**Kick-off: main-shaft servo motor for embroidery machines**

Our customer supplies drive sets to a large builder of embroidery machines, who reopens the price every year. They want a 1 kW AC servo motor with its timing pulley fitted: 20,000 a year, at a works cost of no more than US$110.

**Duty.** 10 N·m continuous at 1000 rpm and 4.5 A, 1500 rpm at most, and 25 N·m at 11.3 A for starts and stops. The existing drive gives up to 220 V three-phase. It is set for eight poles and reads 2500 lines a turn with commutation signals, on 5 V. The drive does the stopping, so no brake is needed.

**What it must fit**
- Machine plate: 130 mm square flange, four M8 screws on a 145 mm circle, with heads on the motor's side; pilot 110 h7, 5 mm high.
- Shaft end: 22 h6, reaching 55 mm from the mounting face, with a 6 mm key and an M6 end thread, so that stocked pulleys fit.
- Belt: 8 mm pitch HTD, 30 mm wide, on 18 teeth.
- Cable set: round size 28 plugs with 4 and 15 contacts, plugged in from above.

**Limits**
- At most 240 mm behind the mounting face. Nothing outside the flange's outline at the sides or below.
- At most 10.2 kg with the pulley, as one fitter lifts it into the machine.
- Belt pull 900 N, with 450 N along the shaft toward the motor. Bearings to last 10,000 h at these loads and 1000 rpm.
- Lint and oil mist, air up to 40 °C, IP65.

**Our plant.** We build electric motors. Our presses hold bores to ±0.05 mm, and hand folding or lacing is too dear at this price.

Please come back with a layout, the sums behind it and an honest list of what falls short.

## Design

**What the duty asks of the motor**

Rated power is 10 N·m × 104.7 rad/s = 1.05 kW. The belt runs 34.7 mm in front of the mounting face, so its 900 N bends the shaft as well as pulling on it. Heat has to leave a closed case, and 10.2 kg is tight for this torque.

**1. Strong magnets, because of the length.** Ferrite magnets would be cheaper. Their remanence is about a third of NdFeB's (0.4 against 1.24 T), so the same flux would need about 280 mm of iron where NdFeB needs 90. That alone breaks the 240 mm limit. I take sixteen NdFeB arcs, 4 mm thick, on a Ø64 core.

**2. One coil on each tooth.** A distributed winding gives a smoother field, but its end turns cross and need lacing by hand. Twelve teeth with 51 turns each can be needle-wound. Twelve teeth and eight poles cog every 15°, so the magnets lie in two rows staggered by 7.5°. The rear row uses the same rotor sheet turned over.

**3. Iron sized by its flux.** I estimate 139 V between lines at 1000 rpm, still to be tested. With 204 turns a phase, that is 1.33 mWb a tooth.
- Tooth: 1.33 mWb / (11 × 90 mm) = 1.34 T.
- Yoke: it carries 1/√3 of that through 7.2 × 90 mm, which is 1.18 T.
- Torque: √3 × 139 V × 4.5 A / 104.7 rad/s = 10.3 N·m in the cold air gap.

The running gap is 0.7 mm, from the Ø72.6 rotor band to the Ø74 bore. The sheets are 0.5 mm M400-50A. The rotor sheet is punched from the middle of the stator sheet, which saves strip and serves the price.

With solid rotor sheets the motor would weigh about 10.6 kg, 4% too much. Eight Ø11 holes in each take out 8 × 95 mm² × 90 mm of iron, or 0.5 kg. They lie under the middles of the poles, where the flux parts to both sides. The iron outside a hole is fullest 7° from the pole's middle, where 0.36 mWb has gathered: 0.36 mWb / (2.6 × 90 mm) = 1.54 T. At 11.3 A the winding's own field lifts that to some 1.8 T on one side, which over so short a path costs the magnets there about 2%. The balancing putty lies in blind pockets in the balance rings, 3 mm deep, as through holes would open into those in the sheets.

**4. An extruded, finned housing.** Leaving the stack bare between two shields would be cheaper, but some 180 joints can't be trusted for IP65. A die-cast housing would need draft: 1° over 139 mm makes 4.9 mm of difference across the bore. An extrusion is straight and has its fins for nothing. Aluminium also settles the mass, as iron for housing and castings would add about 3 kg. The housing stays within the 130 mm square. Its corners are recessed, which leaves 7.9 mm from each mounting screw's centre to the round floor; an M8 head needs 6.5.

**5. Holding the stack when hot.** The Ø122.10 stack is shrunk into a Ø122.00 bore. Aluminium outgrows steel by about 1.4 µm a kelvin at this diameter, so the grip is gone some 70 K above room temperature. Epoxy in two grooves, each 15 mm wide, takes over. At 25 N·m it sees 410 N over 11,500 mm², or 0.04 MPa, and heat-curing epoxy still bears over 1 MPa when hot.

**6. Bearings for the belt.** The bearing centres are 136.5 mm apart, and the belt is 49.2 mm ahead of the front one.
- Front: 900 × (1 + 49.2/136.5) = 1,224 N. Rear: 324 N.
- With 450 N along the shaft, the front bearing's equivalent load is 0.56 × 1,224 + 1.7 × 450 = 1,450 N.
- A 6205, rated 14 kN, gives (14,000/1,450)³ = 900 million turns, or 15,000 h. The slimmer 6005, rated 10.1 kN, would give only about 5,600 h.

The 6205 is fixed both ways by shoulders and retaining rings. A 6204 floats behind against a wave washer, so heat can't jam the pair.

**7. The shaft.** It is C45. The belt bends it hardest under the front bearing, with 900 N × 49.2 mm, or 29 MPa. The Ø23.9 ring groove, a sharper notch, sees 900 N × 41.7 mm, or 28 MPa. Even a notch factor of 4 makes that 112 MPa, under the 250 MPa or so that C45 bears in reversed bending. Between the bearings the belt bends it by less than 0.01 mm, against the 0.7 mm gap. Punched bores that vary by ±0.05 mm are too loose for a smooth press fit, so the rotor sheets go on a straight knurl. Its crests, at about Ø36.12, bite 0.07 to 0.17 mm. Between the lightening holes solid iron backs 44% of the bore, or about 98 crests. Over 90 mm, and at least 0.035 mm deep, these alone carry the 1,390 N of 25 N·m at 4.5 MPa, where the sheets yield near 300. A tang in a keyway also carries torque.

**8. Pulley.** The key sees 25 N·m / 11 mm = 2,270 N, or 27 MPa on 34 × 2.5 mm. The end screw, tightened to 6 N·m, clamps with about 5 kN. The shaft's step is only Ø23.6, as the seal has to pass over it. With the keyway taken off, the contact is about 27 mm² and carries some 190 MPa, or just over 200 with the 450 N along the shaft. That suits steel on steel, as C45 yields at about 305 MPa, so the pulley is C45 too. An aluminium one would save about 0.2 kg but would come too close to its yield there.

**9. Keeping lint and oil out.** The shaft has a 25 × 40 × 7 lip seal with its spring side outward. Each of three spigots has a 2 mm O-ring in a 1.6 mm space. A 2 mm gasket under the connector block is squeezed to 1.6 mm, set by metal feet. Each receptacle's gasket is moulded in one with its dust cap and tether, which saves a piece and keeps the cap from getting lost.

**10. Leads without loose joints.** A ring-shaped board behind the coils joins the 24 coil ends and makes the star. Three phase leads run from a keyed plug on it through a window in the housing to the power receptacle. Their slack lies in the connector block, so the receptacle can be lifted aside. The earth lead has its own screw on bare metal. Fifteen wires bow round the encoder, so its cover comes off far enough to pull the plug.

**11. Bought encoder.** A housed 48 mm unit with its own bearings sits on a 1:10 taper. Leaf springs let its case follow the shaft, and slots give 30° of trim for commutation.

**Making, at 20,000 a year**
- Housing: extruded 6063-T6, sawn, bored from both ends, drilled and tapped.
- Flange, rear shield, encoder cover, connector block: die-cast A380. The walls are cored even, and the turned faces have 0.5 mm of stock. The pilot is gauged to h7.
- Sheets: progressive die, from strip with bonding varnish.
- Insulators: moulded PBT-GF30. Slot liners and wedges: sawn from extruded profiles, so nothing is folded.
- Shaft: turned, knurled, milled, and ground on its fits.
- Pulley: turned, hobbed and broached, with pressed flanges staked on.
- Bought: magnets, bearings, seals, encoder, receptacles, plugs, pins and screws.

**Assembly and service**
1. Bond the stator sheets; fit insulators and liners; wind; push in wedges; solder on the board; varnish.
2. Heat the housing to 150 °C, spread epoxy in its grooves and slide it over the stack. A spring pin in its wall runs along the stack's notch and sets the angle.
3. Shrink on the front balance ring, press on the rotor sheets, add the rear ring, then bond and band the magnets and balance.
4. Fit the bearings and front flange to the rotor, then the shaft's ring and seal from the front. Guide the rotor in and bolt up.
5. Close the rear shield. Fit the encoder, set its angle with direct current in the winding, and close the cover.
6. Fit the block, earth lug, lead plug and power receptacle, then test and fit the pulley.

For service, the cover comes off with four screws, and an M5 screw jacks the encoder off its taper.

**Check against the brief**
- 10 N·m at 1000 rpm and 4.5 A: missed when hot. I estimate 4.9 A with magnets warm and iron loss taken off. More turns would cure it but lift the cold back EMF at 1500 rpm to 209 × 4.9/4.5 = 228 V, past the drive's 220, so I ask the buyer: may the drive give 4.9 A continuously?
- 25 N·m at 11.3 A: missed when hot. The sum above gives 26 N·m in the gap, cold, and magnets at 100 °C take about 9% off. Hot, it needs 11.3 × 25/(26 × 0.91), or about 12 A; can the drive give that too?
- 1500 rpm: to be tested. The back EMF there is 209 V of the 220, so peak torque is not available at top speed. What is left for stops from there must be worked out from the winding's resistance and inductance, and put to the buyer.
- Drive's poles and encoder signals: met, with eight poles and 2500 lines, A, B, Z and U, V, W on 5 V.
- Flange, pilot, shaft end, belt and plugs: met in size: 130 mm square, Ø9 holes on 145 mm; 110 h7 × 5 mm; 22 h6 × 55 mm, 6 mm key, M6; 18 teeth 8M for 30 mm; size 28 with 4 and 15 contacts, facing up. The encoder wires have no numbered contacts in the model yet; the cable set's pin list must settle them. A stocked pulley must have no more than about 0.4 mm of chamfer at its bore, as the shaft's step is so low. Whether the buyer's pulleys keep to that is open; a larger chamfer needs a steel thrust ring at the step.
- Length: met, 216 of 240 mm. Sides and underside: met, within the 130 mm square.
- Mass: to be tested. By estimate 10.6 − 0.5 = 10.1 kg with the holes in the rotor sheets; I keep the stator's iron for the sake of the yoke. That is only 1% under the limit, which leaves little for errors in the estimate, so the first motor has to be weighed.
- Belt and axial loads, 10,000 h: met, 15,000 h at the front bearing.
- 40 °C air: to be tested. I estimate 114 °C in the winding on a mounting plate, with class F wire.
- IP65, lint and oil mist: to be tested.
- US$110: not costed. Nested sheets, the extruded housing, machine-wound coils and the one-piece cap and gasket serve it, but material, bought parts and labour have to be summed before release.
- Hand folding and lacing: met, there is none.

**Short of torque when warm**

The model below has the winding of 51 turns, without a cure for this. The buyer's answer on current holds up its release, as a no would mean a new winding and a lower top speed.

design.py (build123d, millimetres) builds the pieces and their assembly, and ends with product, the parts list, where each made piece names the folder of its shop programs. Its other words: bodies: what moves as one, the first standing still; joins: how the copies of a body hold; joints: a tree, each at 0 in the pose drawn; flexible: thin and springy; cables: drawn only; order: each copy with the way it comes from, and how far; show: about six seconds of the product at work; stands: false if it is held, hung or bolted down; mounted: what a wall, door or bench holds; part_of: the larger machine; in_place: wound, tied or threaded where it sits; carries: the load of its use; yearly: how many are made in a year; spec: the ratings, loads, sizes and flows of such a product; drives: what moves each axis; tolerances: datums, sizes and fits that matter, by piece. Part 1 of 2:

FILE: design.py
"""AC servo motor, 130 mm flange: 1 kW, 10 N m at 1000 rpm and 4.5 A, IP65, with its timing pulley.

Pieces on the motor's axis are built along their own z, which points to the rear; their y is up.
Most names that end in _AT are distances behind the mounting face.
"""
from math import acos, cos, hypot, radians, sin, sqrt, tan

from build123d import *


# ---- Frame
FRAME = 130
AXIS_HEIGHT = FRAME / 2
FLANGE_T, HOUSING_L, SHIELD_T, COVER_L = 14, 139, 12, 51
HOUSING_AT = FLANGE_T
SHIELD_AT = HOUSING_AT + HOUSING_L
COVER_AT = SHIELD_AT + SHIELD_T
STOCK = 0.5  # on machined faces of the die castings
DRAFT_LONG, DRAFT_OUT, DRAFT_BORE, DRAFT_IN, DRAFT_SHORT = 1, 1.5, 2.5, 4, 5
CAST_R, WEB_T, RIB_T, LEAD_IN = 1.5, 4, 4, 0.5
SPIGOT_PLAY, SPIGOT_L = 0.08, 6
RING_CORD, RING_GROOVE_W, RING_GROOVE_DEPTH, RING_GROOVE_AT = 2, 2.6, 1.6, 1.5  # O-ring grooves
CLEAR = {3: 3.4, 4: 4.5, 5: 5.5, 6: 6.6}  # ISO 273 clearance holes
PITCH = {3: 0.5, 4: 0.7, 5: 0.8, 6: 1.0}

# ---- Front flange: 130 mm servo mounting face, four holes on a 145 circle, pilot 110 h7
FLANGE_R = 8
MOUNT_PCD, MOUNT_D = 145, 9
PILOT_D, PILOT_H = 109.98, 5
RECESS_D, RECESS_FLOOR, NOSE_D, FRONT_RIB_TOP = 101, 2, 50, -2.5  # ribbed recess in the pilot
POCKET_D, INNER_RIB_H = 114, 7  # room for the coil ends in both shields
FRONT_HUB_D, FRONT_HUB_END, FRONT_THROAT_D, FRONT_RELIEF_D = 61, 26.5, 37, 45
SIDE_POCKET_R, SIDE_POCKET_RIM, SIDE_POCKET_FROM, FLANGE_POCKETS, SHIELD_POCKETS = 59.5, 3, 12, (47, 47), (38.5, 26)  # cored out for even walls
POCKET_SLANT, POCKET_FLOOR_R, TIP_POCKET_PCD, TIP_POCKET_D, FLANGE_POCKET_DEPTH = 20, 0.5, 165, 5, FLANGE_T - WEB_T
BOLT_XY, BOLT_L, BOLT_POCKET_D, BOLT_POCKET_DEPTH, BOLT_THREAD_L = (34, 56.5), 16, 9.5, 6, 13  # M5 shield bolts

# ---- Bearings and shaft seal: bore, outside, width
FRONT_BEARING, FRONT_RACE_D, FRONT_BEARING_AT = (25, 52, 15), 33.6, 7  # 6205
REAR_BEARING, REAR_RACE_D, REAR_BEARING_AT = (20, 47, 14), 28.6, 144  # 6204
RACE_GAP, RACE_DEPTH, FLOAT_PLAY, WAVE_H, WAVE_T, WAVE_D = 0.6, 1.5, 0.02, 1.8, 0.5, (35.7, 46.2)
SEAL, SEAL_AT, SEAL_GRIP = (25, 40, 7), -4.5, 0.2  # DIN 3760, its spring side outward
BORE_RING_T, BORE_RING_BACK_D, BORE_GROOVE_D, BORE_GROOVE_W = 2, 47, 55, 2.15  # DIN 472, 52 x 2
SHAFT_RING_T, SHAFT_RING_BACK_D, SHAFT_GROOVE_D, SHAFT_GROOVE_W = 1.2, 29.5, 23.9, 1.3  # DIN 471, 25 x 1.2

# ---- Housing
FACE_W, STRIP_W, SIDE_STRIP_W = 84, 41.4, 8
FIN_T, FINS, END_WALL_T = 1.8, (6.5, 10.5, 15, 20, 25, 30, 35), 2.9
FIN_ROOT_R, GROOVE_MOST, GROOVE_OVER_BOLT, EDGE_R = 64, 9.5, 3.5, 0.5
CORNER_FOOT, CORNER_CROWN, CORNER_R = 49, 45.8, 40  # the round floor of a corner recess
FLUTES, FLUTE_W, FLUTE_DEPTH = (53, 57, 61), 2.2, 0.7
RAW_BORE, SEAT_D, FRONT_SEAT_L = 120.5, 122, 7
PLUG_WINDOW = (24, 8)  # in the top wall, under the connector block
EARTH_AT, EARTH_Y, EARTH_TURN, EARTH_SCREW_L = 133.5, 11.5, -45, 8
LUG_T, LUG_L, LUG_BARREL_R = 0.8, 10, 1.7
LABEL, LABEL_R, LABEL_AT = (31, 41, 0.2), 2.5, 78

# ---- Rear shield and encoder cover
REAR_BOSS_D, REAR_BOSS_END, REAR_THROAT_D = 56, -10, 24
COVER_SEAT_D, COVER_SEAT_L, COVER_SPIGOT_L, ENCODER_WELL_D = 74, 6, 5.5, 67
COVER_D, COVER_WALL, COVER_EDGE_R, COVER_BASE_T, COVER_FIN_R = 79, 3, 2.5, 7, 0.6
COVER_ARM, COVER_REACH = (-26.5, 31.5), 42.8
COVER_FINS, COVER_FIN_T, COVER_FIN_END, COVER_FIN_REACH, COVER_PAD = (14.5, -11, -17.5, -24.5), 2.6, 40.5, 42.4, (-5.5, 10)
COVER_PCD, COVER_SCREW_ANGLE, COVER_SCREW_L, COVER_THREAD_L = 91, 56, 16, 8.5
SEAT_H, SEAT_END = 54, 43
SEAT_WINDOW, PILLAR_R, SEAT_PIN_XY, SEAT_PIN_D = 32, 3.5, (17, 39.5), 4.5  # cored out for even walls

# ---- Connectors: size 28 round flange receptacles
POWER_AT, SIGNAL_AT = 129, 186.5
BLOCK_W, BLOCK_H, BLOCK_R, BLOCK_EDGE_R = 41, 23, 3, 0.6
BLOCK_WINDOW, BLOCK_SCREW_XY, BLOCK_SCREW_L, EAR_R, EAR_T, FOOT_D = 34, (5.5, -12), 10, 4.5, 4, 8  # the block is screwed down from inside
BLOCK_GASKET_T, FOOT_H = 2, 1.6  # squeezed by a fifth
GASKET_T, GASKET_GAP, GASKET_HOLE = 1.2, 1, 31  # under the receptacles, squeezed by a sixth
PLUG_FLANGE, PLUG_FLANGE_T, PLUG_FLANGE_R, PLUG_SCREWS = 39, 3.2, 4, 31
SHELL_D, SHELL_H, BARREL_D, BARREL_L, CUP_L = 30, 22.5, 25, 7, 4
PLUG_SCREW_L, SEAT_THREAD_L = 12, 8
CAP_H, CAP_TOP_T, CAP_BRIM_D, CAP_SKIRT_D, CAP_SKIRT_H, CAP_GRIP = 25.6, 2, 40, 37, 14, 0.3
CAP_RING_D, CAP_RING_DEPTH, TAB_W, TAB_REACH, TETHER_W, TETHER_T, TETHER_REACH = (27, 31.5), 0.4, 8, 27.5, 8, 1.2, 27
CAP_BLEND_R, CAP_EDGE_R = 2.5, 0.5
BLOCK_BASE = FRAME + FOOT_H
BLOCK_TOP = BLOCK_BASE + BLOCK_H
SEAT_TOP = AXIS_HEIGHT + SEAT_H

# ---- Stator: 12 teeth, a coil on each, four coils to a phase, in star
TURNS, WIRE_D = 51, 0.85  # 139 V between lines at 1000 rpm and 209 V at 1500; 2.3 N m an ampere; 1.44 ohm a phase
STACK_AT, SHEETS, SHEET_T = 33, 180, 0.5
STACK_L = SHEETS * SHEET_T
SHRINK_FIT = 0.1  # the aluminium housing outgrows it at 92 C, so the stack is bonded in as well
BOND_W, BOND_GAP, BOND_RAMP = 15, 0.05, 2  # two shallow grooves in the bore hold the epoxy; 25 N m shears it with 0.04 MPa
BONDS_AT = (STACK_AT + STACK_L / 4, STACK_AT + 3 * STACK_L / 4)
STATOR_D, STATOR_BORE = SEAT_D + SHRINK_FIT, 74
TEETH, TOOTH_W, SHOE_BACK, YOKE_AT, SLOT_MOUTH = 12, 11, 39.4, 52, 3
HALF_PITCH = 180 / TEETH
PEG_PCD, PEG_D, PEG_L, PEG_ANGLES = 114, 2.9, 3, (0, 180, 270)  # uneven, so that an insulator fits one way only
PEG_SLOT = (3.6, 3)  # radial, so that the pegs centre and clock an insulator however it has shrunk
STATOR_PIN, PIN_AT, PIN_SUNK, PIN_GRIP = (2.5, 6), 116, 0.3, 0.04  # under the connector block; the stack's notch runs along it on the way in
NOTCH_W, NOTCH_DEPTH, FUNNEL_ANGLE = 2.9, 2.6, 40
LINER_T, LINER_R, SLOT_PLAY = 0.5, 0.3, 0.05
SLOT_R = LINER_R + LINER_T + SLOT_PLAY
WEDGE_T, WEDGE_W, WEDGE_L, WEDGE_SLANT, WEDGE_TIP = 0.8, 8.2, 100, 20, YOKE_AT + 0.8
INSULATOR_T, INSULATOR_D, INSULATOR_WALL, INSULATOR_H = 3, 119.5, (113.2, 116.4), 10.5  # the plate's thickness is the creepage at the stack's ends
LIP_D, LIP_GAP, LIP_PAD_W = (74.8, 78), 5, 8
COIL_STOP_W, COIL_STOP_R = 1.6, 0.8  # a rib behind each coil's end turns
LINER_L = STACK_L + 2 * (INSULATOR_T - SLOT_PLAY)
COIL_SPAN, NEEDLE_LANE, FIRST_COIL = (40.8, YOKE_AT - LINER_T - 4 * SLOT_PLAY), 2.6, 60  # the winding needle runs between the two coils of a slot
COIL_START, COIL_END = (39.1, 0), (57, 12)  # radius and angle of the two terminal pins of a coil
TERMINAL, TERMINAL_SEAT, TERMINAL_POST_D, WRAP_H = (0.9, 9), (1.15, 3.5), 3.2, 2 * WIRE_D  # square pins, whose corners cut into their round holes

# ---- Connection board, on three screw bosses and two pilots of the terminal insulator
BOARD_T, RING_BOARD, BOARD_H, TERMINAL_HOLE_D = 1.6, (74.5, 119), 13, 1.5
BOSS_PCD, BOSS_D, BOSS_ANGLES, BOSS_HOLE, BOARD_SCREW, BOARD_HOLE_D = 113.2, 5, (0, 120, 240), (1.8, 6.5), (2.2, 6.5), 2.4
BOARD_PILOT, PILOT_ANGLES, PILOT_HOLE_D = (2.4, 6), (60, 300), 2.6  # they enter the board before the pins do
RING_BOARD_AT = STACK_AT + STACK_L + BOARD_H
RING_BOARD_TOP = RING_BOARD_AT + BOARD_T
LEAD_HEADER, LEAD_HEADER_SPAN, LEAD_PITCH, LEAD_PADS_Y, LEAD_PIN_D, LEAD_PAD_D = (18, 8), (43.5, 58), 5.7, 45.5, 1.4, 1.7
LEAD_PLUG, LEAD_PLUG_SPAN = (16, 6), (50, 66)
LEAD_PLUG_AT = RING_BOARD_TOP + LEAD_HEADER[1] / 2

# ---- Rotor: 8 poles in two rows, staggered by half a cogging period
POLES, STAGGER, CORE_D, CORE_BORE, RIB = 8, 7.5, 64, 36, (1.2, 1)
CORE_HOLE_D, CORE_HOLE_PCD = 11, (CORE_D + CORE_BORE) / 2  # under the middles of the poles; they take out 0.5 kg
MAGNET_T, MAGNET_EDGE, MAGNET_ANGLE, MAGNET_L, BAND_T = 4, 1.4, 42.6, 44.9, 0.3
BALANCE_D, BALANCE_T, BALANCE_PCD, BALANCE_HOLE, BALANCE_HOLES = 70, 4, 52.5, (6, 3), 12  # blind, as the sheets behind have holes too
BALANCE_BORE = CORE_BORE - 0.03  # shrunk on; the aluminium loses 0.03 of its 0.07 when the rotor is hot
TANG, ROW = (5.9, 2.7), SHEETS // 2  # each rotor sheet is cut from the middle of a stator sheet

# ---- Shaft: end 22 h6 x 55 with a DIN 6885 key 6 x 6 x 40 and an M6 thread
SHAFT_D, SHAFT_OUT, SHOULDER_AT, SHOULDER_EDGE, END_THREAD_L = 21.99, 55, -6.5, 0.4, 18
KEY, KEY_AT, KEYWAY_DEPTH, CORE_KEYWAY_DEPTH = (6, 6, 40), -30, 3.5, 3
SEAL_LAND_D, SEAL_LAND_END, SEAL_CONE_D, SEAL_CONE_ANGLE = 24.9, 3.5, 23.6, 20  # 25 h11: the bearing passes clear of it, and the cone starts inside the seal's lip
BEARING_FIT, CORE_FIT = 0.01, 0.04
FRONT_NECK_D, COLLAR_D, COLLAR_T, REAR_NECK_D, TAIL_D = 31, 39, 2.5, 27, 14
TAPER_D, TAPER_L, TAPER, TAPER_GRIP, TAIL_THREAD_L = 9.2, 11, 0.1, 0.015, 9  # the hub's screw draws it tight on the taper
CORE_SEAT = (STACK_AT - BALANCE_T, STACK_AT + STACK_L + BALANCE_T + 1)  # its two ends are ground for the balance rings
# Between them is a straight knurl, whose crests rise to 36.12 and bite into the punched bores of the rotor sheets; it is drawn as its blank
KNURL_D, KNURL_SPAN, KNURL_PITCH, KNURL_DEPTH = CORE_BORE + 0.01, (STACK_AT, STACK_AT + STACK_L), 0.5, 0.11

# ---- Pulley: HTD 8M, 18 teeth, for a belt 30 wide
PULLEY_TEETH, BELT_PITCH, PITCH_LINE = 18, 8, 0.686
PULLEY_D = round(PULLEY_TEETH * BELT_PITCH / radians(180) - 2 * PITCH_LINE, 2)
GROOVE_W, GROOVE_DEPTH, GROOVE_FLANK, GROOVE_R = 5.6, 3.4, 11, 2.6
TIP_R = 0.5  # the hob does not top the teeth, so tumbling rounds their edges
PULLEY_AT, TEETH_SPAN = -55.5, (2.8, 38.8)
PULLEY_L = SHOULDER_AT - PULLEY_AT
PULLEY_BORE, PULLEY_HUB_D, HUB_KEYWAY_DEPTH = 22, 34, 2.8
GUIDE_D, GUIDE_T, GUIDE_SEAT_D, GUIDE_PLAY, GUIDE_FLARE = 51, 1, 36, 0.15, 15
STAKE_D, STAKE_T, STAKE_RISE = 37.2, 0.6, 0.38
END_WASHER_D, END_WASHER_T, END_SCREW_L, END_HEAD_D = 28, 5, 16, 13.44  # ISO 10642 M6, tightened to 6 N m

# ---- Encoder: a housed 48 mm unit with its own bearings and a 1:10 taper bore; heights from the rear shield's face
ENCODER_D, ENCODER_SPAN, ENCODER_PLAY = 48, (3, 29), 0.2
LEAF_T, LEAF_D, LEAF_ANGLE, TRIM_ANGLE = 0.4, (32, 50, 66), 48, 30  # three ways round and 30 degrees of slot span a pole pair's 90
MOUNT_SCREW_PCD, MOUNT_SCREW_ANGLE, MOUNT_SCREW_L, MOUNT_THREAD_L = 59, 30, 8, 7.5
HUB_GAP, HUB_D, HUB_TAPER_L, HUB_SEAT, HUB_SEAT_D, HUB_SCREW_L = 2, 14, 10.5, 16, 8, 12
JACK_THREAD = 5  # the M4 screw passes through its core; an M5 screw pushes the hub off the taper
HEADER, HEADER_Y, HEADER_PITCH, PLUG_H, PLUG_GRIP = (18, 5, 5.3), -15, 2, 9, 0.04

# ---- Limits of the fits: lower and upper deviation
PILOT_LIMITS, SHAFT_END_LIMITS, BEARING_SEAT_LIMITS = (-0.035, 0), (-0.013, 0), (0.002, 0.011)  # ISO 286: 110 h7, 22 h6, 20 and 25 k5
BALANCE_SEAT_LIMITS = (0, 0.016)  # the balance rings stay tight on a hot rotor


def polar(r, angle):
    return r * cos(radians(angle)), r * sin(radians(angle))


def spun(point, angle):
    """A point, or a corner with its radius, turned about the axis."""
    c, s = polar(1, angle)
    return (point[0] * c - point[1] * s, point[0] * s + point[1] * c, *point[2:])


def all_round(corners, count=4):
    """The corners of one sector, repeated clockwise round the axis."""
    return [spun(c, -360 * k / count) for k in range(count) for c in corners]


def circle_of(d, count, first=0):
    return [polar(d / 2, first + 360 * k / count) for k in range(count)]


def lean(depth, angle):
    return depth * tan(radians(angle))


def outline(corners):
    """A sketch through corners (x, y) or (x, y, radius)."""
    if sum(a[0] * b[1] - a[1] * b[0] for a, b in zip(corners, [*corners[1:], corners[0]])) < 0:
        corners = corners[::-1]
    points, bends = [Vector(*c[:2]) for c in corners], []
    for k, p in enumerate(points):
        if len(corners[k]) == 2:
            bends.append((p, None, p))
            continue
        r, back, on = corners[k][2], (points[k - 1] - p).normalized(), (points[(k + 1) % len(points)] - p).normalized()
        half = acos(back.dot(on)) / 2
        bends.append((p + back * (r / tan(half)), p + (back + on).normalized() * (r / sin(half) - r), p + on * (r / tan(half))))
    edges = []
    for k, (start, middle, end) in enumerate(bends):
        if (start - bends[k - 1][2]).length > 1e-6:
            edges.append(Edge.make_line(bends[k - 1][2], start))
        if middle is not None:
            edges.append(Edge.make_three_point_arc(start, middle, end))
    return Face(Wire(edges))


def section(corners):
    """Half a section through the axis, from corners (radius, z), to be revolved."""
    return outline(corners).moved(Location(Plane.XZ))


def band(inner_d, outer_d, z0, z1):
    return section([(inner_d / 2, z0), (outer_d / 2, z0), (outer_d / 2, z1), (inner_d / 2, z1)])


def cone(d, z0, z1, draft):
    """The section of a boss or core pin that is d across at z0 and narrows toward z1."""
    return section([(0, z0), (d / 2, z0), (d / 2 - lean(abs(z1 - z0), draft), z1), (0, z1)])


def boss(d, floor, top):
    """The section of a cast boss that is d across at its top, with draft and a fillet at its foot."""
    foot, sunk = d / 2 + lean(abs(top - floor), DRAFT_BORE), floor - (top - floor) / abs(top - floor)
    return section([(0, sunk), (foot + 2, sunk), (foot + 2, floor), (foot, floor, CAST_R), (d / 2, top), (0, top)])


def pin(d, z0, z1, draft):
    return Solid.revolve(cone(d, z0, z1, draft), 360, Axis.Z)


def tapped(size, depth):
    """A blind tapped hole, down from z = 0: the thread, three more pitches of its core, and the drill's point."""
    core, floor = (size - PITCH[size]) / 2, -depth - 3 * PITCH[size]
    return Solid.revolve(section([(0, 0), (size / 2, 0), (size / 2, -depth), (core, -depth), (core, floor), (0, floor - lean(core, 20))]), 360, Axis.Z)


def spigot_cut(d, length, face, way):
    """What the lathe takes from round a spigot that stands on a face and points along way: with O-ring groove and lead-in."""
    r, root = (d - SPIGOT_PLAY) / 2, d / 2 - RING_GROOVE_DEPTH
    near, far = RING_GROOVE_AT, RING_GROOVE_AT + RING_GROOVE_W
    corners = [(r, 0), (r, near), (root, near), (root, far), (r, far), (r, length - LEAD_IN), (r - LEAD_IN, length), (r - 6, length), (r - 6, length + 1), (FRAME, length + 1), (FRAME, 0)]
    return section([(x, face + way * z) for x, z in corners])


BOLTS = all_round([BOLT_XY])
MOUNT_HOLES = circle_of(MOUNT_PCD, 4, 45)
COVER_SCREWS = circle_of(COVER_PCD, 4, COVER_SCREW_ANGLE)
MOUNT_SCREWS = circle_of(MOUNT_SCREW_PCD, 3, MOUNT_SCREW_ANGLE)
PEGS = [polar(PEG_PCD / 2, a) for a in PEG_ANGLES]
BOSSES, PILOTS = ([polar(BOSS_PCD / 2, a) for a in angles] for angles in (BOSS_ANGLES, PILOT_ANGLES))
PLUG_HOLES = all_round([(PLUG_SCREWS / 2, PLUG_SCREWS / 2)])
BLOCK_SCREWS = all_round([BLOCK_SCREW_XY], 2)
POWER_PINS = all_round([(-6.5, 0)])  # 1 earth, 2 U, 3 V, 4 W
SIGNAL_PINS = [(0, 0), *circle_of(8.4, 5), *circle_of(17.2, 9)]
HEADER_PINS = [((k // 2 - 3.5) * HEADER_PITCH, HEADER_Y + (0.5 - k % 2) * HEADER_PITCH) for k in range(16)]
COIL_ANGLES = [FIRST_COIL + 2 * HALF_PITCH * k for k in range(TEETH)]
SLOT_ANGLES = [a + HALF_PITCH for a in COIL_ANGLES]
COIL_STARTS = [polar(COIL_START[0], a + COIL_START[1]) for a in COIL_ANGLES]
COIL_ENDS = [polar(COIL_END[0], a + COIL_END[1]) for a in COIL_ANGLES]
LEAD_PADS = [(k * LEAD_PITCH, LEAD_PADS_Y) for k in (1, 0, -1)]  # U, V, W
POLE_ANGLES = [90 + STAGGER / 2 + 360 * k / POLES for k in range(POLES)]
FRONT_BEARING_END = FRONT_BEARING_AT + FRONT_BEARING[2]
REAR_BEARING_END = REAR_BEARING_AT + REAR_BEARING[2]
REAR_FLOOR = REAR_BEARING_END + WAVE_H - SHIELD_AT


# ================================================================ Frame


def side_pockets(ends, mouth, floor, slant=0):
    """The cores of pockets between the round wall and the straight rim, two on each side; their outer ends may slant past the mounting holes."""
    rim = FRAME / 2 - SIDE_POCKET_RIM
    with BuildSketch(Plane.XY.offset(mouth)) as pockets:
        for way, end in zip((-1, 1), ends):
            add(outline([(way * x, y) for x, y in [(SIDE_POCKET_FROM, 0), (end - lean(rim, slant), 0), (end, rim), (SIDE_POCKET_FROM, rim)]]))
        Circle(SIDE_POCKET_R, mode=Mode.SUBTRACT)
        fillet(pockets.vertices(), CAST_R)
    cores = [Solid.extrude_taper(face, (0, 0, floor - mouth), DRAFT_IN) for face in pockets.sketch.faces()]
    cores = [core.fillet(POCKET_FLOOR_R, core.edges().filter_by_position(Axis.Z, floor - 0.01, floor + 0.01)) for core in cores]
    return [core.rotate(Axis.Z, 90 * k) for core in cores for k in range(4)]


def front_flange_casting():
    nose, back, rim, hub_end = -PILOT_H - STOCK, FLANGE_T + STOCK, FLANGE_T + SPIGOT_L + STOCK, FRONT_HUB_END + STOCK
    floor, seal_floor, shoulder, relief = RECESS_FLOOR + WEB_T, SEAL_AT + SEAL[2] - STOCK, FRONT_BEARING_AT + STOCK, FRONT_BEARING_AT - 1
    with BuildPart() as casting:
        with BuildSketch(Plane.XY.offset(back)):
            RectangleRounded(FRAME, FRAME, FLANGE_R)
        extrude(amount=-(FLANGE_T + 2 * STOCK), taper=DRAFT_OUT)
        revolve(cone(PILOT_D + 3 * STOCK, -STOCK, nose, DRAFT_IN), Axis.Z)
        revolve(cone(SEAT_D + 3 * STOCK, back, rim, DRAFT_IN), Axis.Z)
        # Recess in the pilot, and room for the coil ends
        slope = lean(RECESS_FLOOR - nose, DRAFT_IN)
        revolve(section([(NOSE_D / 2, nose), (NOSE_D / 2 + slope, RECESS_FLOOR, CAST_R), (RECESS_D / 2 - slope, RECESS_FLOOR, CAST_R), (RECESS_D / 2, nose)]), Axis.Z, mode=Mode.SUBTRACT)
        revolve(section([(0, rim), (0, floor), (POCKET_D / 2 - lean(rim - floor, DRAFT_IN), floor, CAST_R), (POCKET_D / 2, rim)]), Axis.Z, mode=Mode.SUBTRACT)
        # Bearing hub and ribs
        revolve(boss(FRONT_HUB_D, floor, hub_end), Axis.Z)
        with BuildSketch(Plane.XY.offset(RECESS_FLOOR)):
            with PolarLocations((NOSE_D + RECESS_D) / 4, 4, 45):
                Rectangle((RECESS_D - NOSE_D) / 2 + 3, RIB_T)
        extrude(amount=FRONT_RIB_TOP - RECESS_FLOOR, taper=DRAFT_SHORT)
        with BuildSketch(Plane.XY.offset(floor)):
            with PolarLocations((FRONT_HUB_D + POCKET_D) / 4, 4):
                Rectangle((POCKET_D - FRONT_HUB_D) / 2 + 3, RIB_T)
        extrude(amount=INNER_RIB_H, taper=DRAFT_SHORT)
        # Cored from the front: seal bore, throat, mounting holes; from the rear: bearing bore and its relief
        revolve(cone(SEAL[1] - STOCK, nose, seal_floor, DRAFT_IN), Axis.Z, mode=Mode.SUBTRACT)
        revolve(cone(FRONT_THROAT_D, seal_floor, relief, DRAFT_SHORT), Axis.Z, mode=Mode.SUBTRACT)
        revolve(cone(FRONT_BEARING[1] - STOCK, hub_end, shoulder, DRAFT_BORE), Axis.Z, mode=Mode.SUBTRACT)
        revolve(cone(FRONT_RELIEF_D, shoulder, relief, 2 * DRAFT_SHORT), Axis.Z, mode=Mode.SUBTRACT)
        with Locations(*MOUNT_HOLES):
            add(pin(MOUNT_D - STOCK, -STOCK, back, DRAFT_BORE), mode=Mode.SUBTRACT)
        # Pockets in the mounting face; the bolts' heads lie in four of them
        with PolarLocations(TIP_POCKET_PCD / 2, 4, 45):
            add(pin(TIP_POCKET_D, -STOCK, FLANGE_POCKET_DEPTH, DRAFT_IN), mode=Mode.SUBTRACT)
        add(side_pockets(FLANGE_POCKETS, -STOCK, FLANGE_POCKET_DEPTH, POCKET_SLANT), mode=Mode.SUBTRACT)
    return casting.part


def make_front_flange():
    pilot, seal, bore, groove = PILOT_D / 2, SEAL[1] / 2, FRONT_BEARING[1] / 2, BORE_GROOVE_D / 2
    nose, seal_floor, groove_end, over = -PILOT_H, SEAL_AT + SEAL[2], FRONT_BEARING_END + BORE_GROOVE_W, FRONT_HUB_END + 1
    with BuildPart() as flange:
        add(front_flange_casting())
        # Mounting face, pilot and seal bore
        revolve(section([(0, nose - 1), (FRAME, nose - 1), (FRAME, 0), (pilot, 0), (pilot, nose + LEAD_IN), (pilot - LEAD_IN, nose), (seal + LEAD_IN, nose), (seal, nose + LEAD_IN), (seal, seal_floor), (0, seal_floor)]), Axis.Z, mode=Mode.SUBTRACT)
        # Spigot; bearing bore with its ring groove
        revolve(spigot_cut(SEAT_D, SPIGOT_L, FLANGE_T, 1), Axis.Z, mode=Mode.SUBTRACT)
        revolve(section([(0, FRONT_BEARING_AT), (bore, FRONT_BEARING_AT), (bore, FRONT_BEARING_END), (groove, FRONT_BEARING_END), (groove, groove_end), (bore, groove_end), (bore, FRONT_HUB_END - LEAD_IN),
                         (bore + LEAD_IN, FRONT_HUB_END), (FRONT_HUB_D, FRONT_HUB_END), (FRONT_HUB_D, over), (0, over)]), Axis.Z, mode=Mode.SUBTRACT)
        with Locations(*MOUNT_HOLES):
            Hole(MOUNT_D / 2)
        with Locations(*BOLTS):
            Hole(CLEAR[5] / 2)
    return flange.part


def housing_corners():
    """The extruded section, clockwise. Each face has its bolt under the grooves on its right; the top face has a wide strip."""
    top, side = FRAME / 2, FACE_W / 2

    def half(strip, bolt):
        fins = [f for f in FINS if f > strip / 2]
        edges = [strip / 2, *(f + way * FIN_T / 2 for f in fins for way in (-1, 1)), side - END_WALL_T]
        corners = []
        for a, b in zip(edges[::2], edges[1::2]):
            floor = max(sqrt(FIN_ROOT_R**2 - a**2), top - GROOVE_MOST)
            if bolt and b > BOLT_XY[0] - 4:
                floor = top - GROOVE_OVER_BOLT
            corners += [(a, top, EDGE_R), (a, floor, EDGE_R), (b, floor, EDGE_R), (b, top, EDGE_R)]
        corners.append((side, top, EDGE_R))
        for z in FLUTES[::-1]:
            corners += [(side, z + FLUTE_W / 2, EDGE_R), (side - FLUTE_DEPTH, z + FLUTE_W / 4, EDGE_R), (side - FLUTE_DEPTH, z - FLUTE_W / 4, EDGE_R), (side, z - FLUTE_W / 2, EDGE_R)]
        return [*corners, (side, CORNER_FOOT, 2 * EDGE_R)]

    def face(strip):
        return [*((-x, y, r) for x, y, r in half(strip, False)[::-1]), *half(strip, True), (CORNER_CROWN, CORNER_CROWN, CORNER_R)]

    return [spun(c, -90 * k) for k in range(4) for c in face(SIDE_STRIP_W if k else STRIP_W)]


def stator_seat_corners():
    """The bore behind the stator's shoulder with its two grooves, as (diameter, z) from the front."""
    floor_d, half = STATOR_D + 2 * BOND_GAP, BOND_W / 2
    groove = [(SEAT_D, -half - BOND_RAMP), (floor_d, -half), (floor_d, half), (SEAT_D, half + BOND_RAMP)]
    return [(SEAT_D, STACK_AT - HOUSING_AT), *((d, at - HOUSING_AT + z) for at in BONDS_AT for d, z in groove), (SEAT_D, HOUSING_L - 2 * LEAD_IN)]


def make_housing():
    r, shoulder = SEAT_D / 2, STACK_AT - HOUSING_AT
    with BuildPart() as housing:
        with BuildSketch():
            add(outline(housing_corners()))
            Circle(RAW_BORE / 2, mode=Mode.SUBTRACT)
        extrude(amount=HOUSING_L)
        # Seats for the front spigot, and for the stator and rear spigot
        revolve(section([(0, 0), (r + LEAD_IN, 0), (r, 2 * LEAD_IN), (r, FRONT_SEAT_L), (0, FRONT_SEAT_L)]), Axis.Z, mode=Mode.SUBTRACT)
        revolve(section([(0, shoulder), *((d / 2, z) for d, z in stator_seat_corners()), (r + LEAD_IN, HOUSING_L), (0, HOUSING_L)]), Axis.Z, mode=Mode.SUBTRACT)
        with Locations(*[Pos(x, y, HOUSING_L) for x, y in BOLTS], *[Pos(x, y, 0) * Rot(180, 0, 0) for x, y in BOLTS]):
            add(tapped(5, BOLT_THREAD_L), mode=Mode.SUBTRACT)
        # Through the top wall: the lead plug's window, the stator's pin, one M4 for the earth lug and two for the block
        with BuildSketch(Plane((0, FRAME / 2, LEAD_PLUG_AT - HOUSING_AT), x_dir=(1, 0, 0), z_dir=(0, 1, 0))):
            SlotOverall(*PLUG_WINDOW)
        extrude(amount=-10, mode=Mode.SUBTRACT)
        for (across, at), d in [((0, PIN_AT), STATOR_PIN[0]), ((EARTH_Y, EARTH_AT), 4), *(((y, POWER_AT + x), 4) for x, y in BLOCK_SCREWS)]:
            with Locations(Plane((across, FRAME / 2, at - HOUSING_AT), z_dir=(0, 1, 0))):
                Hole(d / 2, depth=10)
    return housing.part


def shield_corners():
    top, side = FRAME / 2, FACE_W / 2
    return all_round([(-side, CORNER_FOOT, 1), (-side, top, CAST_R), (side, top, CAST_R), (side, CORNER_FOOT, 1), (CORNER_CROWN, CORNER_CROWN, CORNER_R)])


def rear_shield_casting():
    back, rim, floor, boss_end = SHIELD_T + STOCK, -SPIGOT_L - STOCK, SHIELD_T - WEB_T, REAR_BOSS_END - STOCK
    ring_top = back + COVER_SPIGOT_L
    with BuildPart() as casting:
        extrude(outline(shield_corners()).moved(Pos(0, 0, -STOCK)), amount=SHIELD_T + 2 * STOCK, taper=DRAFT_OUT)
        revolve(cone(SEAT_D + 3 * STOCK, -STOCK, rim, DRAFT_IN), Axis.Z)
        revolve(section([(0, rim), (0, floor), (POCKET_D / 2 - lean(floor - rim, DRAFT_IN), floor, CAST_R), (POCKET_D / 2, rim)]), Axis.Z, mode=Mode.SUBTRACT)
        # Ring that carries the encoder cover
        revolve(cone(COVER_SEAT_D + 3 * STOCK, back, ring_top, DRAFT_IN), Axis.Z)
        revolve(cone(ENCODER_WELL_D - STOCK, ring_top, back, DRAFT_SHORT), Axis.Z, mode=Mode.SUBTRACT)
        # Bearing boss, screw bosses and ribs
        revolve(boss(REAR_BOSS_D, floor, boss_end), Axis.Z)
        with Locations(*COVER_SCREWS):
            add(pin(10, floor, -1, DRAFT_IN))
        with Locations(*MOUNT_SCREWS):
            add(pin(8, floor, 1, DRAFT_IN))
        with BuildSketch(Plane.XY.offset(floor)):
            with PolarLocations((REAR_BOSS_D + POCKET_D) / 4, 4, COVER_SCREW_ANGLE):
                Rectangle((POCKET_D - REAR_BOSS_D) / 2 + 3, RIB_T)
        extrude(amount=1 - INNER_RIB_H, taper=DRAFT_SHORT)
        # Cored: bearing bore, shaft hole, bolt pockets and side pockets
        revolve(cone(REAR_BEARING[1] - STOCK, boss_end, REAR_FLOOR - STOCK, DRAFT_BORE), Axis.Z, mode=Mode.SUBTRACT)
        revolve(cone(REAR_THROAT_D - STOCK, REAR_FLOOR - STOCK, back, DRAFT_SHORT), Axis.Z, mode=Mode.SUBTRACT)
        with Locations(*BOLTS):
            add(pin(BOLT_POCKET_D + 1, back, SHIELD_T - BOLT_POCKET_DEPTH, DRAFT_IN), mode=Mode.SUBTRACT)
        add(side_pockets(SHIELD_POCKETS, back, WEB_T), mode=Mode.SUBTRACT)
    return casting.part


def make_rear_shield():
    bore, throat, well, ring_top = (REAR_BEARING[1] + FLOAT_PLAY) / 2, REAR_THROAT_D / 2, ENCODER_WELL_D / 2, SHIELD_T + COVER_SPIGOT_L
    with BuildPart() as shield:
        add(rear_shield_casting())
        revolve(spigot_cut(SEAT_D, SPIGOT_L, 0, -1), Axis.Z, mode=Mode.SUBTRACT)
        revolve(spigot_cut(COVER_SEAT_D, COVER_SPIGOT_L, SHIELD_T, 1), Axis.Z, mode=Mode.SUBTRACT)
        # Bearing bore, shaft hole and seat of the encoder
        revolve(section([(0, REAR_BOSS_END - 1), (REAR_BOSS_D, REAR_BOSS_END - 1), (REAR_BOSS_D, REAR_BOSS_END), (bore + LEAD_IN, REAR_BOSS_END), (bore, REAR_BOSS_END + LEAD_IN), (bore, REAR_FLOOR),
                         (throat, REAR_FLOOR), (throat, SHIELD_T - LEAD_IN), (throat + LEAD_IN, SHIELD_T), (well, SHIELD_T), (well, ring_top), (0, ring_top)]), Axis.Z, mode=Mode.SUBTRACT)
        with Locations(*BOLTS):
            Hole(CLEAR[5] / 2)
        with Locations(*[(x, y, SHIELD_T) for x, y in COVER_SCREWS]):
            add(tapped(4, COVER_THREAD_L), mode=Mode.SUBTRACT)
        with Locations(*[(x, y, SHIELD_T) for x, y in MOUNT_SCREWS]):
            add(tapped(3, MOUNT_THREAD_L), mode=Mode.SUBTRACT)
    return shield.part


SEAT_PLANE = Plane((0, SEAT_H, SIGNAL_AT - COVER_AT), x_dir=(0, 0, 1), z_dir=(0, 1, 0))


def cover_room():
    """The inside of the encoder cover as cast."""
    r, ceiling = (COVER_SEAT_D - STOCK) / 2, COVER_L - COVER_WALL
    return Solid.revolve(section([(0, -STOCK), (r, -STOCK), (r - lean(ceiling + STOCK, DRAFT_OUT), ceiling, CAST_R), (0, ceiling)]), 360, Axis.Z)


def window_corners(width):
    """A square window between the pillars of a receptacle's four screws."""
    pillar = PLUG_SCREWS / 2 - PILLAR_R
    return all_round([(-pillar, width / 2, CAST_R), (pillar, width / 2, CAST_R), (pillar, pillar, min(PILLAR_R, width / 2 - pillar - CAST_R))])


def seat_window():
    """Where the slide enters the connector's seat."""
    return outline(window_corners(SEAT_WINDOW)).moved(Location(SEAT_PLANE.offset(2 * STOCK)))


def seat_core():
    return Solid.extrude_taper(seat_window(), (0, -SEAT_H / 2, 0), DRAFT_BORE)


def seat_pins():
    """They core out the base under the seat's corners."""
    return [Pos(side * SEAT_PIN_XY[0], SEAT_PIN_XY[1]) * pin(SEAT_PIN_D, -STOCK, COVER_BASE_T - 1, DRAFT_SHORT) for side in (-1, 1)]


def cover_fin(width, inside, end):
    """It rises from the base along the cup; its tip and its end are rounded."""
    with BuildPart() as fin:
        with BuildSketch(Plane.XY.offset(COVER_BASE_T)):
            with Locations((0, inside)):
                Rectangle(width, COVER_FIN_REACH - inside, align=(Align.CENTER, Align.MIN))
        extrude(amount=end - COVER_BASE_T, taper=DRAFT_LONG)
        fillet([edge for edge in fin.edges() if edge.center().Z > COVER_BASE_T + 1 and edge.center().Y > inside + 1], COVER_FIN_R)
    return fin.part


def encoder_cover_casting():
    left, right = COVER_ARM
    with BuildPart() as casting:
        # Base with four screw lugs, and the cup
        base = all_round([(left, right, 1), (left, COVER_REACH, CAST_R), (right, COVER_REACH, 4)])
        extrude(outline(base).moved(Pos(0, 0, -STOCK)), amount=COVER_BASE_T + STOCK, taper=DRAFT_OUT + 0.5)
        revolve(section([(0, COVER_BASE_T), (COVER_D / 2, COVER_BASE_T), (COVER_D / 2 - lean(COVER_L - COVER_BASE_T, DRAFT_LONG), COVER_L, COVER_EDGE_R), (0, COVER_L)]), Axis.Z)
        # Fins and a pad on both sides and underneath; on top, one fin and the connector seat
        inside = COVER_D / 4
        fin = cover_fin(COVER_FIN_T, inside, COVER_FIN_END)
        side = [*(Pos(x, 0) * fin for x in COVER_FINS), Pos(sum(COVER_PAD) / 2, 0) * cover_fin(COVER_PAD[1] - COVER_PAD[0], inside, COVER_FIN_END)]
        add([rib.rotate(Axis.Z, turn) for turn in (90, 180, 270) for rib in side])
        add(Pos(COVER_FINS[-1], 0) * cover_fin(COVER_FIN_T, inside, SEAT_END - 0.5))
        with BuildSketch(Plane.XY.offset(-STOCK)):
            with Locations((0, inside)):
                RectangleRounded(BLOCK_W + 1, SEAT_H + 2 * STOCK - inside, 1, align=(Align.CENTER, Align.MIN))
        extrude(amount=SEAT_END + STOCK, taper=DRAFT_LONG)
        add([seat_core(), *seat_pins()], mode=Mode.SUBTRACT)
        add(cover_room(), mode=Mode.SUBTRACT)
    return casting.part


def make_encoder_cover():
    r, depth = COVER_SEAT_D / 2, COVER_SEAT_L
    with BuildPart() as cover:
        add(encoder_cover_casting())
        revolve(section([(0, -1), (FRAME, -1), (FRAME, 0), (r + LEAD_IN, 0), (r, 2 * LEAD_IN), (r, depth), (0, depth)]), Axis.Z, mode=Mode.SUBTRACT)
        with Locations(*COVER_SCREWS):
            Hole(CLEAR[4] / 2, depth=COVER_BASE_T)
        with Locations(SEAT_PLANE):
            Box(FRAME, FRAME, 2, align=(Align.CENTER, Align.CENTER, Align.MIN), mode=Mode.SUBTRACT)
            with Locations(*PLUG_HOLES):
                add(tapped(3, SEAT_THREAD_L), mode=Mode.SUBTRACT)
    return cover.part


def connector_block_casting():
    (x, y), wall = BLOCK_SCREW_XY, BLOCK_WINDOW / 2 + 1
    ear = [(x - EAR_R, y + EAR_R, EAR_R), (x - EAR_R, -wall), (x + EAR_R, -wall), (x + EAR_R, y + EAR_R, EAR_R)]
    with BuildPart() as casting:
        with BuildSketch():
            RectangleRounded(BLOCK_W, BLOCK_W, BLOCK_R)
        extrude(amount=BLOCK_H, taper=DRAFT_LONG)
        fillet(casting.edges().group_by(Axis.Z)[-1], BLOCK_EDGE_R)
        extrude(outline(window_corners(BLOCK_WINDOW)).moved(Pos(0, 0, BLOCK_H)), amount=-BLOCK_H, taper=2, mode=Mode.SUBTRACT)
        # Two ears for the screws. Their feet stand on the housing, and so set the gasket's squeeze
        for turn in (0, 180):
            extrude(outline([spun(c, turn) for c in ear]), amount=EAR_T, taper=DRAFT_SHORT)
        with Locations(*BLOCK_SCREWS):
            add(pin(FOOT_D, 0, -FOOT_H, DRAFT_SHORT))
    return casting.part


def make_connector_block():
    with BuildPart() as block:
        add(connector_block_casting())
        with Locations(*BLOCK_SCREWS):
            Hole(CLEAR[4] / 2, depth=EAR_T)
        with Locations(*[(x, y, BLOCK_H) for x, y in PLUG_HOLES]):
            add(tapped(3, SEAT_THREAD_L), mode=Mode.SUBTRACT)
    return block.part


def make_block_gasket():
    with BuildPart() as gasket:
        with BuildSketch():
            RectangleRounded(BLOCK_W, BLOCK_W, BLOCK_R)
            RectangleRounded(BLOCK_WINDOW, BLOCK_WINDOW, CAST_R, mode=Mode.SUBTRACT)
        extrude(amount=BLOCK_GASKET_T)
    return gasket.part


def make_cap():
    """Dust cap, tether and the receptacle's gasket in one; z = 0 is the gasket's underside."""
    brim, skirt, inside, under, hem = CAP_BRIM_D / 2, CAP_SKIRT_D / 2, (SHELL_D - CAP_GRIP) / 2, CAP_H - CAP_TOP_T, CAP_H - CAP_SKIRT_H
    far, edge = -TETHER_REACH, -PLUG_FLANGE / 2
    with BuildPart() as cap:
        # Lid, pull tab and tether: from above they blend into the brim; from the side the tether bends down to the gasket
        with BuildSketch() as plan:
            Circle(brim)
            SlotOverall(2 * TAB_REACH, TAB_W, rotation=90)
            Rectangle(TETHER_W, TETHER_REACH + 2, align=(Align.CENTER, Align.MAX))
            fillet([v for v in plan.vertices() if abs(Vector(v).length - brim) < 0.01 and abs(v.X) < brim / 2], CAP_BLEND_R)
        extrude(amount=CAP_H)
        side = [(TAB_REACH + 1, CAP_H), (far + 2, CAP_H, 6), (far - 0.8, CAP_H / 2, 22), (far + 3, 0, 4), (edge + 1, 0),
                (edge + 1, GASKET_T), (far + 3.9, GASKET_T, 3), (far - 0.8 + TETHER_T, CAP_H / 2, 21), (far + 3.1, under, 4), (TAB_REACH + 1, under)]
        extrude(outline(side).moved(Location(Plane.YZ)), amount=brim + 1, both=True, mode=Mode.INTERSECT)
        fillet([e for e in cap.edges().filter_by_position(Axis.Z, CAP_H - 0.01, CAP_H + 0.01) if e.center().Y > 0], CAP_EDGE_R)
        revolve(section([(inside, under), (inside, hem + 1), (inside + 0.7, hem), (skirt, hem, 0.6), (skirt, under)]), Axis.Z)
        revolve(band(*CAP_RING_D, CAP_H - CAP_RING_DEPTH, CAP_H), Axis.Z, mode=Mode.SUBTRACT)
        with BuildSketch():
            RectangleRounded(PLUG_FLANGE, PLUG_FLANGE, PLUG_FLANGE_R)
            Circle(GASKET_HOLE / 2, mode=Mode.SUBTRACT)
            with Locations(*PLUG_HOLES):
                Circle(CLEAR[3] / 2, mode=Mode.SUBTRACT)
        extrude(amount=GASKET_T)
    return cap.part


def make_label():
    with BuildPart() as label:
        with BuildSketch():
            RectangleRounded(*LABEL[:2], LABEL_R)
        extrude(amount=LABEL[2])
    return label.part


# ================================================================ Stator


def beside_tooth(along, off):
    """A point of the slot that lies along x: so far along the tooth on its left, and so far off that tooth's middle."""
    return spun((along, -off), HALF_PITCH)


def slot_corners(mouth):
    """One slot along x; its mouth runs in to that radius."""
    shoe = beside_tooth((SHOE_BACK - TOOTH_W / 2 * sin(radians(HALF_PITCH))) / cos(radians(HALF_PITCH)), TOOTH_W / 2)
    left = [(mouth, SLOT_MOUTH / 2), (SHOE_BACK, SLOT_MOUTH / 2, 0.3), (*shoe, 0.3), (*beside_tooth(YOKE_AT, TOOTH_W / 2), SLOT_R)]
    return [*left, (YOKE_AT / cos(radians(HALF_PITCH)), 0, SLOT_R), *((c[0], -c[1], *c[2:]) for c in left[::-1])]


def notch_corners():
    half, r = NOTCH_W / 2, STATOR_D / 2
    return [(-half, r + 1), (-half, r - NOTCH_DEPTH, 0.25), (half, r - NOTCH_DEPTH, 0.25), (half, r + 1)]


def make_stator_lamination():
    with BuildPart() as sheet:
        with BuildSketch():
            Circle(STATOR_D / 2)
            Circle(STATOR_BORE / 2, mode=Mode.SUBTRACT)
            with PolarLocations(0, TEETH, HALF_PITCH):
                add(outline(slot_corners(STATOR_BORE / 2 - 1)), mode=Mode.SUBTRACT)
            with Locations(*[Pos(x, y) * Rot(0, 0, a) for (x, y), a in zip(PEGS, PEG_ANGLES)]):
                SlotOverall(*PEG_SLOT, mode=Mode.SUBTRACT)
            add(outline(notch_corners()), mode=Mode.SUBTRACT)
        extrude(amount=SHEET_T)
    return sheet.part

def make_end_insulator():
    """Covers one end of the stack; z = 0 lies on the iron."""
    (wall_in, wall_out), (lip_in, lip_out) = (d / 2 for d in INSULATOR_WALL), (d / 2 for d in LIP_D)
    wall_lean, pad_top, stop_face = lean(INSULATOR_H - INSULATOR_T, DRAFT_LONG), COIL_SPAN[0] - SLOT_PLAY, COIL_SPAN[1] + SLOT_PLAY
    with BuildPart() as insulator:
        with BuildSketch():
            Circle(INSULATOR_D / 2)
            Circle(lip_in, mode=Mode.SUBTRACT)
            with PolarLocations(0, TEETH, HALF_PITCH):
                add(outline(slot_corners(lip_in - 1)), mode=Mode.SUBTRACT)
        extrude(amount=INSULATOR_T)
        # A funnel leads the housing's pin into the stack's notch
        throat, mouth = NOTCH_W / 2, NOTCH_W / 2 + lean(INSULATOR_T, FUNNEL_ANGLE)
        funnel = section([(-throat, 0), (throat, 0), (mouth, INSULATOR_T), (-mouth, INSULATOR_T)]).moved(Pos(0, STATOR_D / 2 - NOTCH_DEPTH))
        extrude(funnel, amount=NOTCH_DEPTH, dir=(0, 1, 0), mode=Mode.SUBTRACT)
        # Outer wall, whose ribs keep the layers of the end turns from slipping outward
        revolve(section([(wall_in, INSULATOR_T), (wall_out, INSULATOR_T), (wall_out - wall_lean, INSULATOR_H), (wall_in + wall_lean, INSULATOR_H)]), Axis.Z)
        with BuildSketch(Plane.XY.offset(INSULATOR_T)):
            with PolarLocations(stop_face, TEETH):
                Rectangle((wall_in + wall_out) / 2 - stop_face, COIL_STOP_W, align=(Align.MIN, Align.CENTER))
        extrude(amount=INSULATOR_H - INSULATOR_T, taper=DRAFT_LONG)
        roots = insulator.edges().filter_by_position(Axis.Z, INSULATOR_T - COIL_STOP_R, INSULATOR_H - COIL_STOP_R)
        fillet([e for e in roots if stop_face + COIL_STOP_R < hypot((e @ 0.5).X, (e @ 0.5).Y) < wall_in + wall_lean and e.is_interior], COIL_STOP_R)
        # A lip on each tooth, whose pad keeps the wire off the shoe and out of the wedge's way
        with BuildSketch(Plane.XY.offset(INSULATOR_T)):
            Circle(lip_out)
            Circle(lip_in, mode=Mode.SUBTRACT)
            with PolarLocations(lip_in, TEETH, HALF_PITCH):
                Rectangle(6, LIP_GAP, mode=Mode.SUBTRACT)
        extrude(amount=INSULATOR_H - INSULATOR_T, taper=DRAFT_LONG)
        with BuildSketch(Plane.XY.offset(INSULATOR_T)):
            with PolarLocations(pad_top, TEETH):
                Rectangle(pad_top - (lip_in + lip_out) / 2, LIP_PAD_W, align=(Align.MAX, Align.CENTER))
        extrude(amount=INSULATOR_H - INSULATOR_T, taper=DRAFT_LONG)
        tip = PEG_D / 2 - lean(PEG_L - LEAD_IN, DRAFT_LONG)
        with Locations(*PEGS):
            add(Solid.revolve(section([(0, 0), (PEG_D / 2, 0), (tip, LEAD_IN - PEG_L), (tip - LEAD_IN, -PEG_L), (0, -PEG_L)]), 360, Axis.Z))
    return insulator.part


def make_terminal_insulator():
    """The rear end insulator: it also holds the terminal pins, and carries the connection board."""
    (pilot_d, pilot_h), (hole_d, hole_depth) = BOARD_PILOT, BOSS_HOLE
    r, top = pilot_d / 2, BOARD_H + pilot_h
    with BuildPart() as insulator:
        add(make_end_insulator())
        with Locations(*COIL_ENDS):
            add(pin(TERMINAL_POST_D, INSULATOR_T, INSULATOR_H, DRAFT_LONG))
        with Locations(*[(x, y, INSULATOR_H) for x, y in COIL_STARTS + COIL_ENDS]):
            Hole(TERMINAL_SEAT[0] / 2, depth=TERMINAL_SEAT[1])
        with Locations(*BOSSES, *PILOTS):
            add(pin(BOSS_D, INSULATOR_T, BOARD_H, DRAFT_LONG))
        with Locations(*BOSSES):
            add(pin(hole_d, BOARD_H, BOARD_H - hole_depth, DRAFT_LONG / 2), mode=Mode.SUBTRACT)
        with Locations(*PILOTS):
            add(Solid.revolve(section([(0, BOARD_H), (r, BOARD_H), (r - lean(pilot_h - pilot_d, DRAFT_LONG / 2), top - pilot_d), (r / 2, top), (0, top)]), 360, Axis.Z))
    return insulator.part


def make_terminal_pin():
    side, length = TERMINAL
    with BuildPart() as terminal:
        Box(side, side, length, align=(Align.CENTER, Align.CENTER, Align.MIN))
        chamfer(terminal.edges().filter_by(Plane.XY), side / 3)
    return terminal.part


def liner_corners(inset):
    """The liner's line round the slot, so far off the iron: from the mouth along the shoe, up the tooth and across the yoke."""
    r, shoe, off = SLOT_R - inset, SHOE_BACK + inset, TOOTH_W / 2 + inset
    heel = beside_tooth((shoe - off * sin(radians(HALF_PITCH))) / cos(radians(HALF_PITCH)), off)
    left = [(shoe, SLOT_MOUTH / 2), (*heel, r), (*beside_tooth(YOKE_AT - inset, off), r)]
    return [*left, ((YOKE_AT - inset) / cos(radians(HALF_PITCH)), 0, r), *((c[0], -c[1], *c[2:]) for c in left[::-1])]


def liner_section():
    return outline(liner_corners(SLOT_PLAY) + liner_corners(SLOT_PLAY + LINER_T)[::-1])


def make_slot_liner():
    with BuildPart() as liner:
        extrude(liner_section(), amount=LINER_L / 2, both=True)
    return liner.part


WEDGE_BASE = SHOE_BACK + LINER_T + 2 * SLOT_PLAY


def wedge_corners():
    """From the middle of its underside."""
    half, tip = WEDGE_T / 2, WEDGE_TIP - WEDGE_BASE
    left = [(0, WEDGE_W / 2, 0.35), (WEDGE_T, WEDGE_W / 2, 0.35), (WEDGE_T, half, 0.35), (tip, half, 0.35)]
    return [*left, *((x, -y, r) for x, y, r in left[::-1])]


def make_slot_wedge():
    """Laps both lips of the liner, and parts the two phases that share the slot. Its leading end is cut on a slant."""
    with BuildPart() as wedge:
        extrude(outline(wedge_corners()), amount=WEDGE_L / 2, both=True)
        split(bisect_by=Plane((0, 0, -WEDGE_L / 2), z_dir=(-lean(1, WEDGE_SLANT), 0, 1)), keep=Keep.TOP)
    return wedge.part


def make_coil():
    """The wound turns as one body round a tooth along x; its two ends are wrapped round their terminal pins"""
    half_w, half_l = TOOTH_W / 2 + LINER_T + 2 * SLOT_PLAY, STACK_L / 2 + INSULATOR_T
    wrap_at, eye = STACK_L / 2 + INSULATOR_H, TERMINAL[0] / sqrt(2) + 0.02
    with BuildPart() as coil:
        for along in COIL_SPAN:
            build = lean(along, HALF_PITCH) - NEEDLE_LANE / 2 / cos(radians(HALF_PITCH)) - half_w
            with BuildSketch(Plane.YZ.offset(along)):
                RectangleRounded(2 * (half_w + build), 2 * (half_l + build), build + LINER_R)
        loft(ruled=True)
        with BuildSketch(Plane.YZ):
            RectangleRounded(2 * half_w, 2 * half_l, LINER_R)
        extrude(amount=STATOR_D, mode=Mode.SUBTRACT)
        for (r, angle), leaves, way in ((COIL_START, COIL_SPAN[0] + 2 * WIRE_D, 1), (COIL_END, COIL_SPAN[1], -1)):
            rise, level = polar(leaves, angle), wrap_at + WRAP_H / 2
            with BuildLine() as tail:
                FilletPolyline((*rise, half_l + 1), (*rise, level), (*polar(r + way * (eye + WIRE_D / 2), angle), level), radius=1.5 * WIRE_D)
            with BuildSketch(Plane((*rise, half_l + 1))):
                Circle(WIRE_D / 2)
            sweep(path=tail.line)
            with Locations(polar(r, angle)):
                add(Solid.revolve(band(2 * eye, 2 * (eye + WIRE_D), wrap_at, wrap_at + WRAP_H), 360, Axis.Z))
    return coil.part


def make_connection_board():
    with BuildPart() as board:
        with BuildSketch():
            Circle(RING_BOARD[1] / 2)
            Circle(RING_BOARD[0] / 2, mode=Mode.SUBTRACT)
            for places, d in [(COIL_STARTS + COIL_ENDS, TERMINAL_HOLE_D), (LEAD_PADS, LEAD_PAD_D), (BOSSES, BOARD_HOLE_D), (PILOTS, PILOT_HOLE_D)]:
                with Locations(*places):
                    Circle(d / 2, mode=Mode.SUBTRACT)
        extrude(amount=BOARD_T)
    return board.part


def lead_plug_sketch(grip=0):
    """Across the plug, at its nose, with its key rib toward the board; in the header's coordinates."""
    x, y, rib = (LEAD_PLUG[0] + grip) / 2, (LEAD_PLUG[1] + grip) / 2, LEAD_PITCH / 2
    corners = [(-x, -y), (x, -y), (x, y), (rib + 1, y), (rib + 1, y + 0.5), (rib - 1, y + 0.5), (rib - 1, y), (-x, y)]
    return outline(corners).moved(Location(Plane((0, LEAD_PLUG_SPAN[0], LEAD_HEADER[1] / 2), x_dir=(1, 0, 0), z_dir=(0, 1, 0))))


def make_lead_header():
    """Its mouth faces the housing's window; z = 0 is the board's top."""
    (width, height), (back, mouth) = LEAD_HEADER, LEAD_HEADER_SPAN
    with BuildPart() as header:
        with Locations((0, back)):
            Box(width, mouth - back, height, align=(Align.CENTER, Align.MIN, Align.MIN))
        extrude(lead_plug_sketch(), amount=mouth - back, dir=(0, 1, 0), mode=Mode.SUBTRACT)
        with BuildSketch():
            with Locations(*LEAD_PADS):
                Circle(LEAD_PIN_D / 2)
        extrude(amount=-BOARD_T - 1)
    return header.part


def make_lead_plug():
    nose, top = LEAD_PLUG_SPAN
    with BuildPart() as plug:
        extrude(lead_plug_sketch(PLUG_GRIP), amount=top - nose, dir=(0, 1, 0))
        with BuildSketch(Plane((0, top, LEAD_HEADER[1] / 2), x_dir=(1, 0, 0), z_dir=(0, 1, 0))):
            with GridLocations(LEAD_PITCH, 0, 3, 1):
                Rectangle(3, 4)
        extrude(amount=-2, mode=Mode.SUBTRACT)
    return plug.part


# ================================================================ Rotor


def shaft_corners():
    """The shaft's turned line, as (diameter, z), from the front end to the tail."""
    front, rear, core = FRONT_BEARING[0] + BEARING_FIT, REAR_BEARING[0] + BEARING_FIT, CORE_BORE + CORE_FIT
    collar, rear_end = CORE_SEAT[0] - COLLAR_T, REAR_BEARING_END + 1
    cone_end = SHOULDER_AT + (SEAL_LAND_D - SEAL_CONE_D) / 2 / lean(1, SEAL_CONE_ANGLE)
    corners = [(SHAFT_D - 2 * LEAD_IN, -SHAFT_OUT), (SHAFT_D, LEAD_IN - SHAFT_OUT), (SHAFT_D, SHOULDER_AT), (SEAL_CONE_D, SHOULDER_AT), (SEAL_LAND_D, cone_end), (SEAL_LAND_D, SEAL_LAND_END),
               (front, SEAL_LAND_END + LEAD_IN), (front, FRONT_BEARING_END)]
    for d, z0, z1 in [(FRONT_NECK_D, FRONT_BEARING_END, collar), (COLLAR_D, collar, CORE_SEAT[0])]:
        corners += [(d - 2 * LEAD_IN, z0), (d, z0 + LEAD_IN), (d, z1)]
    for d, z0, z1 in [(core, *CORE_SEAT), (REAR_NECK_D, CORE_SEAT[1], REAR_BEARING_AT), (rear, REAR_BEARING_AT, rear_end), (TAIL_D, rear_end, COVER_AT)]:
        corners += [(d, z0), (d, z1 - LEAD_IN), (d - 2 * LEAD_IN, z1)]
    return [*corners, (TAPER_D, COVER_AT), (TAPER_D - TAPER * TAPER_L, COVER_AT + TAPER_L)]


CORE_KEYWAY = (STACK_AT, CORE_SEAT[1] + 1)  # middles of its round ends
